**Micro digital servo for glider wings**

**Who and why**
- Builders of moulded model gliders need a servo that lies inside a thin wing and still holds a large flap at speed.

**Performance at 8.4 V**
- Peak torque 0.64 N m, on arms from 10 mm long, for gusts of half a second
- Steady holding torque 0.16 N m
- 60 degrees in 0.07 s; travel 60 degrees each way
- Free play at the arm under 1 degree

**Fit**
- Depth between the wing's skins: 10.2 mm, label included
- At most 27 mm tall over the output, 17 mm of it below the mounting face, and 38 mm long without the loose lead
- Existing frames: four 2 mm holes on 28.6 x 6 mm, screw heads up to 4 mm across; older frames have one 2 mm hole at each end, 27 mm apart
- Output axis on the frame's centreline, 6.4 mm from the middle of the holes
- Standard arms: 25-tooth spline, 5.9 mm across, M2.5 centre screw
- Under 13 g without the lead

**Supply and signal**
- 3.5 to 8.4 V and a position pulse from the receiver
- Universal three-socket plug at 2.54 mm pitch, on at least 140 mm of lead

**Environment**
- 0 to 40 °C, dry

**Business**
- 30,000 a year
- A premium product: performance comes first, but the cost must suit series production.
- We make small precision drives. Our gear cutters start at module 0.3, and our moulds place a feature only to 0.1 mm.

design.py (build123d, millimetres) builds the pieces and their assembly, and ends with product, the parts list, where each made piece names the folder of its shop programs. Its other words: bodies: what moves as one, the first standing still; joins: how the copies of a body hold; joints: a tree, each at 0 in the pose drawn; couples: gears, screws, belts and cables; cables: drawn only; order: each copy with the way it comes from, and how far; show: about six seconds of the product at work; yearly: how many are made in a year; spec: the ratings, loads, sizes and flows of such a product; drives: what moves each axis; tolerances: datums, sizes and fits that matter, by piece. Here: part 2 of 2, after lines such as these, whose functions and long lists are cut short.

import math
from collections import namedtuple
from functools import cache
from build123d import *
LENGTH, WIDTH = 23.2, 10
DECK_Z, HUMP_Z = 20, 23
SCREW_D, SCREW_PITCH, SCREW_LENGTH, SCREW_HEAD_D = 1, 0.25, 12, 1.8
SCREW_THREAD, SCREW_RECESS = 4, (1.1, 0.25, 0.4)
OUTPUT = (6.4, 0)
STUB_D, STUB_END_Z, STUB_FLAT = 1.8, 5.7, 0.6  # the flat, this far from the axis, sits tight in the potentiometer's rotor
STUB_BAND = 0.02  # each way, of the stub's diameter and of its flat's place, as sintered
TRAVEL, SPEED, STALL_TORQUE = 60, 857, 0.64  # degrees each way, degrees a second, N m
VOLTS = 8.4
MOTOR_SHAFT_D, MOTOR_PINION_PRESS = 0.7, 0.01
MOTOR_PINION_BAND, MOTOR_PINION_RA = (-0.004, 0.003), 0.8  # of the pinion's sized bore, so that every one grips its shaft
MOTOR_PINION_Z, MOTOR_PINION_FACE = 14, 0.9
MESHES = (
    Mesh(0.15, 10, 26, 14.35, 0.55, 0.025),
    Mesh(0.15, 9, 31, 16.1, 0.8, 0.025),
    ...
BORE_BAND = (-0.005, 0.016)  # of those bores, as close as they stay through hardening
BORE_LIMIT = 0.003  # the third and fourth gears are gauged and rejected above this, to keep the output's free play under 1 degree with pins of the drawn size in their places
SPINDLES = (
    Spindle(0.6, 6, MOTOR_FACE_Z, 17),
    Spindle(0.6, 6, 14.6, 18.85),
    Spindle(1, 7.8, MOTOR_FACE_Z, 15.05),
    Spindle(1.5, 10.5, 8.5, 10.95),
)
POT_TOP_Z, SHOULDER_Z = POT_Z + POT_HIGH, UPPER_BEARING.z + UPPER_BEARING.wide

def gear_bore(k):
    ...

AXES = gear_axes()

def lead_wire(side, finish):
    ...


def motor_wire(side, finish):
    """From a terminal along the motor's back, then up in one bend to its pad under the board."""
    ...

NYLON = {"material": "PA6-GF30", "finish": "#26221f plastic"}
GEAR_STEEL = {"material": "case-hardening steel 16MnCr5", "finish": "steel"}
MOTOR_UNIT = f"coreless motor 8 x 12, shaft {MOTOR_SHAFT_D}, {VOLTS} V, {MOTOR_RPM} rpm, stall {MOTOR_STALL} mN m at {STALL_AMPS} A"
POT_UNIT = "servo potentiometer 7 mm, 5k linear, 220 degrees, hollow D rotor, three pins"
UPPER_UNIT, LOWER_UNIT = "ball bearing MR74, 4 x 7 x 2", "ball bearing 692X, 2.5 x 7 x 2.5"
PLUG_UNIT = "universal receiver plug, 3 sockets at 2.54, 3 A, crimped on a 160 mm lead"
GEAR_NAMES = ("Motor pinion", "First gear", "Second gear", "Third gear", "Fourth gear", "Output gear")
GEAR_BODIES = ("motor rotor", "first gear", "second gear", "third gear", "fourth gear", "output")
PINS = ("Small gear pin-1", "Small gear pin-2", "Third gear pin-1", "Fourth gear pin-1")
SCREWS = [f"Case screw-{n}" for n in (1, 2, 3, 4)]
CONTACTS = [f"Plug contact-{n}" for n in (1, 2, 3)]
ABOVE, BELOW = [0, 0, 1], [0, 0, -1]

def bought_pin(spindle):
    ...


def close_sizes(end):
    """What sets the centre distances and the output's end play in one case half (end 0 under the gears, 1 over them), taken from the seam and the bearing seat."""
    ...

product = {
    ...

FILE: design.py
    "pieces": {
        "Top case": {"folder": "top_case", **NYLON},
        "Middle case": {"folder": "middle_case", **NYLON},
        "Bottom cover": {"folder": "bottom_cover", **NYLON},
        "Cable boot": {"folder": "cable_boot", "material": "TPE", "finish": "black rubber"},
        "Side label": {"folder": "side_label", "material": "PET", "finish": "#302c2e plastic"},
        "End sticker": {"folder": "end_sticker", "material": "PET", "finish": "white plastic"},
        **{name: {"folder": name.lower().replace(" ", "_"), **GEAR_STEEL} for name in GEAR_NAMES},
        "Output shaft": {"folder": "output_shaft", "material": "stainless steel 420", "finish": "stainless steel"},
        "Controller board": {"folder": "controller_board", "material": "FR4", "finish": "green"},
        "Case screw": {"bought": "thread-forming screw M1 x 12, pan head 1.8, cross recess PH000, nickel plated", "material": "steel", "finish": "nickel",
                       "threads": [{"male": True, "d": SCREW_D, "pitch": -SCREW_PITCH, "from": [0, 0, SCREW_THREAD - SCREW_LENGTH], "to": [0, 0, -SCREW_LENGTH]}]},
        "Small gear pin": bought_pin(SPINDLES[0]),
        "Third gear pin": bought_pin(SPINDLES[2]),
        "Fourth gear pin": bought_pin(SPINDLES[3]),
        "Motor stator": {"bought": MOTOR_UNIT, "material": "steel", "finish": "nickel", "grams": 2.4},
        "Motor rotor": {"bought": MOTOR_UNIT, "material": "copper", "finish": "copper", "grams": 0.5},
        "Upper bearing inner ring": {"bought": UPPER_UNIT, "material": "bearing steel 100Cr6", "finish": "steel", "grams": 0.08},
        "Upper bearing outer ring": {"bought": UPPER_UNIT, "material": "bearing steel 100Cr6", "finish": "steel", "grams": 0.15},
        "Lower bearing inner ring": {"bought": LOWER_UNIT, "material": "bearing steel 100Cr6", "finish": "steel", "grams": 0.08},
        "Lower bearing outer ring": {"bought": LOWER_UNIT, "material": "bearing steel 100Cr6", "finish": "steel", "grams": 0.32},
        "Potentiometer body": {"bought": POT_UNIT, "material": "PBT-GF30", "finish": "#3f9a52 plastic", "grams": 0.2},
        "Potentiometer rotor": {"bought": POT_UNIT, "material": "acetal (POM)", "finish": "white plastic", "grams": 0.03},
        "Plug housing": {"bought": PLUG_UNIT, "material": "PA6", "finish": "black plastic", "grams": 0.2},
        "Plug contact": {"bought": PLUG_UNIT, "material": "phosphor bronze", "finish": "gold", "grams": 0.05},
    },
    "bodies": {
        "case": ["Middle case-1"],
        "output": ["Output shaft-1", "Output gear-1", "Upper bearing inner ring-1", "Lower bearing inner ring-1", "Potentiometer rotor-1"],
        "fourth gear": ["Fourth gear-1"],
        "third gear": ["Third gear-1"],
        "second gear": ["Second gear-1"],
        "first gear": ["First gear-1"],
        "motor rotor": ["Motor rotor-1", "Motor pinion-1"],
    },
    "joins": [
        ["Motor pinion-1", "Motor rotor-1", "press"],
        ["Motor stator-1", "Middle case-1", "glue"],
        *[[pin, half, "press"] for pin in PINS for half in ("Middle case-1", "Top case-1")],
        ["Lower bearing outer ring-1", "Middle case-1", "press"],
        ["Upper bearing outer ring-1", "Top case-1", "press"],
        ["Output gear-1", "Output shaft-1", "press"],
        ["Potentiometer body-1", "Middle case-1", "glue"],
        ["Potentiometer body-1", "Controller board-1", "solder"],
        *[[film, part, "glue"] for film in ("Side label-1", "End sticker-1") for part in ("Top case-1", "Middle case-1")],
    ],
    "joints": [
        # The range is the controller's; the stop rib lies at STOP_ANGLE either way
        {"name": "output", "type": "hinge", "on": "case", "moves": "output", "at": [*OUTPUT, DECK_Z], "axis": ABOVE, "range": [-TRAVEL, TRAVEL]},
        *[{"name": GEAR_BODIES[k], "type": "hinge", "on": "case", "moves": GEAR_BODIES[k], "at": [*AXES[k], MESHES[max(k - 1, 0)].z], "axis": ABOVE} for k in reversed(range(5))],
    ],
    "couples": [
        {"follows": GEAR_BODIES[k], "drive": GEAR_BODIES[k + 1], "ratio": -MESHES[k].wheel / MESHES[k].pinion, "between": [f"{GEAR_NAMES[k]}-1", f"{GEAR_NAMES[k + 1]}-1"]}
        for k in reversed(range(5))
    ],
    # At 8.4 V the bridge passes 2.2 A: 4.1 mN m x 254 x 0.65 for five meshes and four pins, in PTFE grease, covers the stall torque, of which a quarter lasts when the servo only holds
    "drives": [{"joint": "output", "by": ["Motor stator-1", "Motor rotor-1"], "rated": STALL_TORQUE / 4, "peak": STALL_TORQUE, "speed": SPEED, "brake": False}],
    # Rails: VIN, 3.5 to 8.4 V and 2.3 A at most, from the receiver by the red and brown wires (26 AWG) to J1; +3V0, 10 mA, from the regulator U2.
    # Motor: H-bridge Q1 to Q4 (3.6 A) on VIN, each switch on its own line of U1, so that it drives, brakes or coasts; two 30 AWG wires from the pads M1.
    # Motor current: the shunt R7, read by U1, which limits it to 2.3 A and holds the winding under 120 C: full torque for 0.8 s, then 0.45 A, which holds the rated torque but drives only 0.139 N m.
    # Potentiometer: on +3V0, its wiper to the 12-bit converter of U1, by its own three pins in RV1.
    # Command: the orange wire to J1, and through R1 to a timer input of U1. There is no holding brake, fan or stop button.
    "cables": [
        lead_wire(1, "#a8522c plastic"),
        lead_wire(0, "#e8302c plastic"),
        lead_wire(-1, "#f8822a plastic"),
        motor_wire(-1, "red plastic"),
        motor_wire(1, "black plastic"),
    ],
    "order": [
        {"put": ["Middle case-1"]},
        {"group": "motor", "steps": [{"put": ["Motor stator-1", "Motor rotor-1"]}, {"put": ["Motor pinion-1"], "from": ABOVE, "travel": 4}]},
        {"put": ["@motor"], "from": BELOW, "travel": 16},
        {"put": ["Lower bearing outer ring-1", "Lower bearing inner ring-1"], "from": ABOVE, "travel": 12},
        {"group": "output", "steps": [
            {"put": ["Output shaft-1"]},
            {"put": ["Upper bearing inner ring-1", "Upper bearing outer ring-1"], "from": BELOW, "travel": 16},
            {"put": ["Output gear-1"], "from": BELOW, "travel": 14},
        ]},
        {"put": ["@output"], "from": ABOVE, "travel": 20},
        # The fourth wheel lies under the upper bearing, so that gear slides in over the deck from the side, and its pin follows
        {"put": ["Fourth gear-1"], "path": [[-2.1 * MESHES[4].module, 0, 0], [0, -WIDTH, 0]]},
        {"put": [PINS[3], *PINS[:2]], "from": ABOVE, "travel": 16},
        {"put": ["First gear-1"], "from": ABOVE, "travel": 12},
        {"put": ["Second gear-1"], "from": ABOVE, "travel": 12},
        {"put": ["Third gear-1"], "from": ABOVE, "travel": 12},
        {"put": [PINS[2]], "from": ABOVE, "travel": 12},
        # The teeth and pins get PTFE grease before the top case goes on
        {"put": ["Top case-1"], "from": ABOVE, "travel": 16},
        {"put": ["Potentiometer body-1", "Potentiometer rotor-1"], "from": BELOW, "travel": 10},
        {"put": ["Controller board-1"], "from": BELOW, "travel": 6},
        {"put": ["Cable boot-1"], "from": BELOW, "travel": 6},
        {"put": ["Bottom cover-1"], "from": BELOW, "travel": 6},
        {"put": SCREWS, "from": BELOW, "travel": 14},
        # The plug comes crimped on the lead, which is threaded through the boot and soldered before the board goes in
        {"put": ["Plug housing-1", *CONTACTS], "from": ABOVE, "travel": 26},
        {"put": ["Side label-1"], "from": [0, -1, 0], "travel": 5},
        {"put": ["End sticker-1"], "from": [-1, 0, 0], "travel": 8},
    ],
    "tolerances": {
        "Middle case": close_sizes(0),
        "Top case": close_sizes(1),
        "Motor pinion": {"features": [{"at": [(MOTOR_SHAFT_D - MOTOR_PINION_PRESS) / 2, 0, MOTOR_PINION_FACE / 2], "size": list(MOTOR_PINION_BAND), "ra": MOTOR_PINION_RA}]},
        "Output shaft": {"features": [{"at": [-STUB_D / 2, 0, POT_TOP_Z], "size": [-STUB_BAND, STUB_BAND]}, {"at": [STUB_FLAT, 0, POT_TOP_Z], "place": STUB_BAND}]},
        **{GEAR_NAMES[k + 1]: {"features": [{"at": [gear_bore(k) / 2, 0, MESHES[k].face], "size": [BORE_BAND[0], BORE_LIMIT if k > 1 else BORE_BAND[1]]}]} for k in range(len(SPINDLES))},
    },
    "show": [
        {"move": {"output": -TRAVEL}, "seconds": 1.2},
        {"move": {"output": TRAVEL}, "seconds": 2},
        {"move": {"output": -TRAVEL / 2}, "seconds": 1.4},
        {"move": {"output": TRAVEL / 2}, "seconds": 0.8},
        {"move": {"output": 0}, "seconds": 0.6},
    ],
    "spec": {
        "grams": 11.3,
        "volts": VOLTS,
        "celsius": [0, 40],
        "loads": [{"joint": "output", "newton_metres": STALL_TORQUE}],
        "mates": [["Output shaft-1", "M2.5"]],
    },
}
